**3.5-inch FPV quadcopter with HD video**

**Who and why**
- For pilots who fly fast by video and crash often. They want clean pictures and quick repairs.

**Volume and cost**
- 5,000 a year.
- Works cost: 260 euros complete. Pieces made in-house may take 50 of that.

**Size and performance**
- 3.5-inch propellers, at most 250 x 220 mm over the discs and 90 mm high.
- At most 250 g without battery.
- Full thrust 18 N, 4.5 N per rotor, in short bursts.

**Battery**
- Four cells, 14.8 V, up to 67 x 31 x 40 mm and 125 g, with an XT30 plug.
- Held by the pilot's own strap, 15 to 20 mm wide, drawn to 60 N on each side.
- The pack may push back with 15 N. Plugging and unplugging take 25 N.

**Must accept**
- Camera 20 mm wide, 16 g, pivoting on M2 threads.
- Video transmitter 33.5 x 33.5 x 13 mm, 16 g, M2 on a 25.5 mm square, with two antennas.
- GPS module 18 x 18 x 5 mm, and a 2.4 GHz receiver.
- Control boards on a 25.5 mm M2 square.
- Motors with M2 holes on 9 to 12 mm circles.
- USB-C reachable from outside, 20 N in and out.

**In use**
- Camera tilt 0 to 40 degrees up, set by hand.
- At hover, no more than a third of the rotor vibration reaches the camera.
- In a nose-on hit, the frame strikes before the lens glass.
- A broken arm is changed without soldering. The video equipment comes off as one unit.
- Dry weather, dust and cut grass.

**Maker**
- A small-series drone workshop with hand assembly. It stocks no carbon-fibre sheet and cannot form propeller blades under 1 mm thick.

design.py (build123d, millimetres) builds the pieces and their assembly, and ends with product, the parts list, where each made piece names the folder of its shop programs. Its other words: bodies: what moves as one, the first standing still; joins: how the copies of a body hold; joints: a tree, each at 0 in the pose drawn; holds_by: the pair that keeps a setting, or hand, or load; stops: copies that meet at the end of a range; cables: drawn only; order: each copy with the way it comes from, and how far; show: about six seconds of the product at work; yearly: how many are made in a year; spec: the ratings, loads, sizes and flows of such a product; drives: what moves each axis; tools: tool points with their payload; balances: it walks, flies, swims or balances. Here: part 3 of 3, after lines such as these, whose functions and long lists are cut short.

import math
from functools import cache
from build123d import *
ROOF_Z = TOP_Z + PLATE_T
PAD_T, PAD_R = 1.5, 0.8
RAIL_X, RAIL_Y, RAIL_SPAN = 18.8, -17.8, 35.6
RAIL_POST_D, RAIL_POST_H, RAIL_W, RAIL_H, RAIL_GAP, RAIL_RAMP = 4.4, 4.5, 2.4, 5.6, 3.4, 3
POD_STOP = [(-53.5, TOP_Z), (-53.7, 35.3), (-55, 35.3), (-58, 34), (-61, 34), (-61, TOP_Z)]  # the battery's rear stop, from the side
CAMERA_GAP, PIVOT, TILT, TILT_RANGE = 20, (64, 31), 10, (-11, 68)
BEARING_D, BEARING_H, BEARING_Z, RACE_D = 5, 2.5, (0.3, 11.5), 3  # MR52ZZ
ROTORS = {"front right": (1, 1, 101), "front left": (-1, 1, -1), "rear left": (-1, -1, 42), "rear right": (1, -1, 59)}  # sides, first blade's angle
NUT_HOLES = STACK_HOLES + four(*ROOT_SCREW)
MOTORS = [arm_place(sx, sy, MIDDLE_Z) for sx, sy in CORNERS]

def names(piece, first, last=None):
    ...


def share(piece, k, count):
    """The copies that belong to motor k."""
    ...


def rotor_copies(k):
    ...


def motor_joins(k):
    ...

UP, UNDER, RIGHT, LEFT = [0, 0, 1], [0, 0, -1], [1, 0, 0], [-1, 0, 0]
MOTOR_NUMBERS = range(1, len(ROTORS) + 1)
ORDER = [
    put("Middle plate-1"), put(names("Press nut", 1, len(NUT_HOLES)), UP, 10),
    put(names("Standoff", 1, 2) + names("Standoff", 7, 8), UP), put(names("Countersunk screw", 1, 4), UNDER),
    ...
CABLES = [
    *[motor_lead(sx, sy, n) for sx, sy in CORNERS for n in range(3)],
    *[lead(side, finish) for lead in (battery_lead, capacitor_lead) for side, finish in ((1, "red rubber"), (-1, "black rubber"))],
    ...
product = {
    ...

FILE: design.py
    # The head counts with the frame, though it floats some tenths on its four dampers, as the board does on its grommets
    "bodies": {"frame": ["Middle plate-1"], "camera": ["Camera-1", *names("Camera screw", 1, 2)], **{f"{name} rotor": rotor_copies(k) for k, name in enumerate(ROTORS, 1)}},
    "joins": [
        *[join for k in MOTOR_NUMBERS for join in motor_joins(k)],
        *[[copy, "Middle plate-1", "press"] for copy in names("Press nut", 1, len(NUT_HOLES))],
        *[[f"Wire cover-{k}", f"Arm-{k}", "glue"] for k in MOTOR_NUMBERS],  # double-sided tape, which peels off for a repair
        ["Battery pad-1", "Top plate-1", "glue"], ["Receiver-1", "Receiver tray-1", "glue"],  # adhesive film
        ["Foam pad-1", "Middle plate-1", "glue"], ["Capacitor-1", "Foam pad-1", "glue"],
        *[[copy, "Nose bumper-1", "press"] for copy in names("Clamp sleeve", 1, 2)],
        *[[copy, "Receiver tray-1", "press"] for copy in names("Clamp sleeve", 3, 4) + names("Tray sleeve", 1, 2)],
        *[[copy, f"Foot-{k}", "press"] for k in MOTOR_NUMBERS for copy in share("Foot sleeve", k, 2)],
        ["GPS module-1", "Tail pod-1", "snap"],
        ["Video antenna-1", "Right antenna holder-1", "press"], ["Video antenna-2", "Left antenna holder-1", "press"]],
    "joints": [
        *[{"name": name, "type": "hinge", "on": "frame", "moves": f"{name} rotor", "at": list((place * Pos(0, 0, BEARING_Z[1])).position), "axis": UP}
          for name, place in zip(ROTORS, MOTORS)],
        {"name": "camera tilt", "type": "hinge", "on": "frame", "moves": "camera", "at": [0, *PIVOT], "axis": RIGHT,
         "range": [angle - TILT for angle in TILT_RANGE], "holds_by": ["Camera-1", "Right cheek-1"]}],
    "stops": [{"joint": "camera tilt", "at": angle - TILT, "between": ["Camera-1", copy]} for angle, copy in zip(TILT_RANGE, ("Head mount-1", "Cross spacer-1"))],
    # 3600 rpm/V is 2.65 mN m an ampere: 10 A for good, 23 A at the peak; 37,000 rpm under load.
    "drives": [{"joint": name, "by": [f"Stator-{k}", f"Rotor ring-{k}"], "rated": 0.025, "peak": 0.058, "speed": 222000} for k, name in enumerate(ROTORS, 1)],
    "tools": [{"on": "Battery pad-1", "at": [0, -20, ROOF_Z + PAD_T], "payload_kg": 0.125}],
    "balances": True,
    # Battery rail: four cells, 14.8 V (16.8 V full), 6 A in a hover and 15 A in brisk flight, from the XT30 plug by two 16 AWG leads to the board,
    # its 470 uF capacitor and its surge clamp. The board bears 50 A without a time limit. The flight controller reads the pack's current at a shunt
    # and throttles back: it allows a punch of 65 A for one second (the plug's contacts warm by 13 K), 30 A for ten, and 15 A in the mean.
    # The motor path has no fuse, since one that blew would drop the aircraft; the commutation chips shut off a stalled motor.
    # Against a fire from a short after a crash, the positive battery lead still needs a fuse that opens only on a dead short; no type is found yet.
    # 12 V rail: regulator on the board, 0.1 A, for the four gate drivers, so that no surge reaches the gates.
    # 5 V rail: step-down converter on the board, 1 A, current-limited, for GPS and receiver, or USB on the bench; each feeds it through a diode.
    # 3.3 V rail: regulator on the board, 0.5 A, for flight controller, gyro, barometer and the four commutation chips.
    # Each motor: three half bridges of 60 A switches with a gate driver, three 22 AWG silicone leads, 23 A for seconds. It senses its angle by back-EMF and brakes electrically.
    # Transmitter: battery rail through a 1.5 A slow-blow fuse, 0.8 A at most, and a serial port, by a lead with a six-way plug at each end. It feeds the camera by a flat coaxial lead, and each antenna by a round one.
    # GPS and USB socket: four wires each, by the eight-way plug. Receiver: four wires, by the four-way plug, and a coaxial lead to its antenna.
    # There is no stop button: disarming by radio, or loss of signal, shuts the bridges off.
    # The plugs hold in their sockets by friction, and the leads to motors, battery socket, capacitor and receiver are soldered
    "cables": CABLES,
    "order": ORDER,
    "show": [{"move": {"camera tilt": 35}, "seconds": 1}, {"move": {"camera tilt": 15}, "seconds": 0.5},
             {"move": {name: 360 * sx * sy for name, (sx, sy, _) in ROTORS.items()}, "seconds": 1.5},
             {"move": {name: 2880 * sx * sy for name, (sx, sy, _) in ROTORS.items()}, "seconds": 3, "steady": True}],
    "spec": {"grams": 225, "volts": 14.8,  # without battery; an estimate from the frame's 103 g and the units' masses
             "loads": [*[{"on": f"Motor base-{k}", "newtons": 4.5, "way": UP} for k in MOTOR_NUMBERS],  # full thrust
                       {"on": "Strap rail-1", "newtons": 60, "way": UP, "at": [RAIL_X, RAIL_Y, ROOF_Z + RAIL_GAP]},  # the strap, drawn tight
                       {"on": "Battery socket-1", "newtons": 25, "way": UNDER}, {"on": "USB socket-1", "newtons": 20, "way": [0, 1, 0]},  # plugging in
                       {"on": "Battery socket-1", "newtons": 25, "way": UP}, {"on": "USB socket-1", "newtons": 20, "way": [0, -1, 0]},  # unplugging
                       {"on": "Tail pod-1", "newtons": 15, "way": [0, -1, 0], "at": [0, POD_STOP[0][0], ROOF_Z + PAD_T]}]},  # the battery sliding back
}
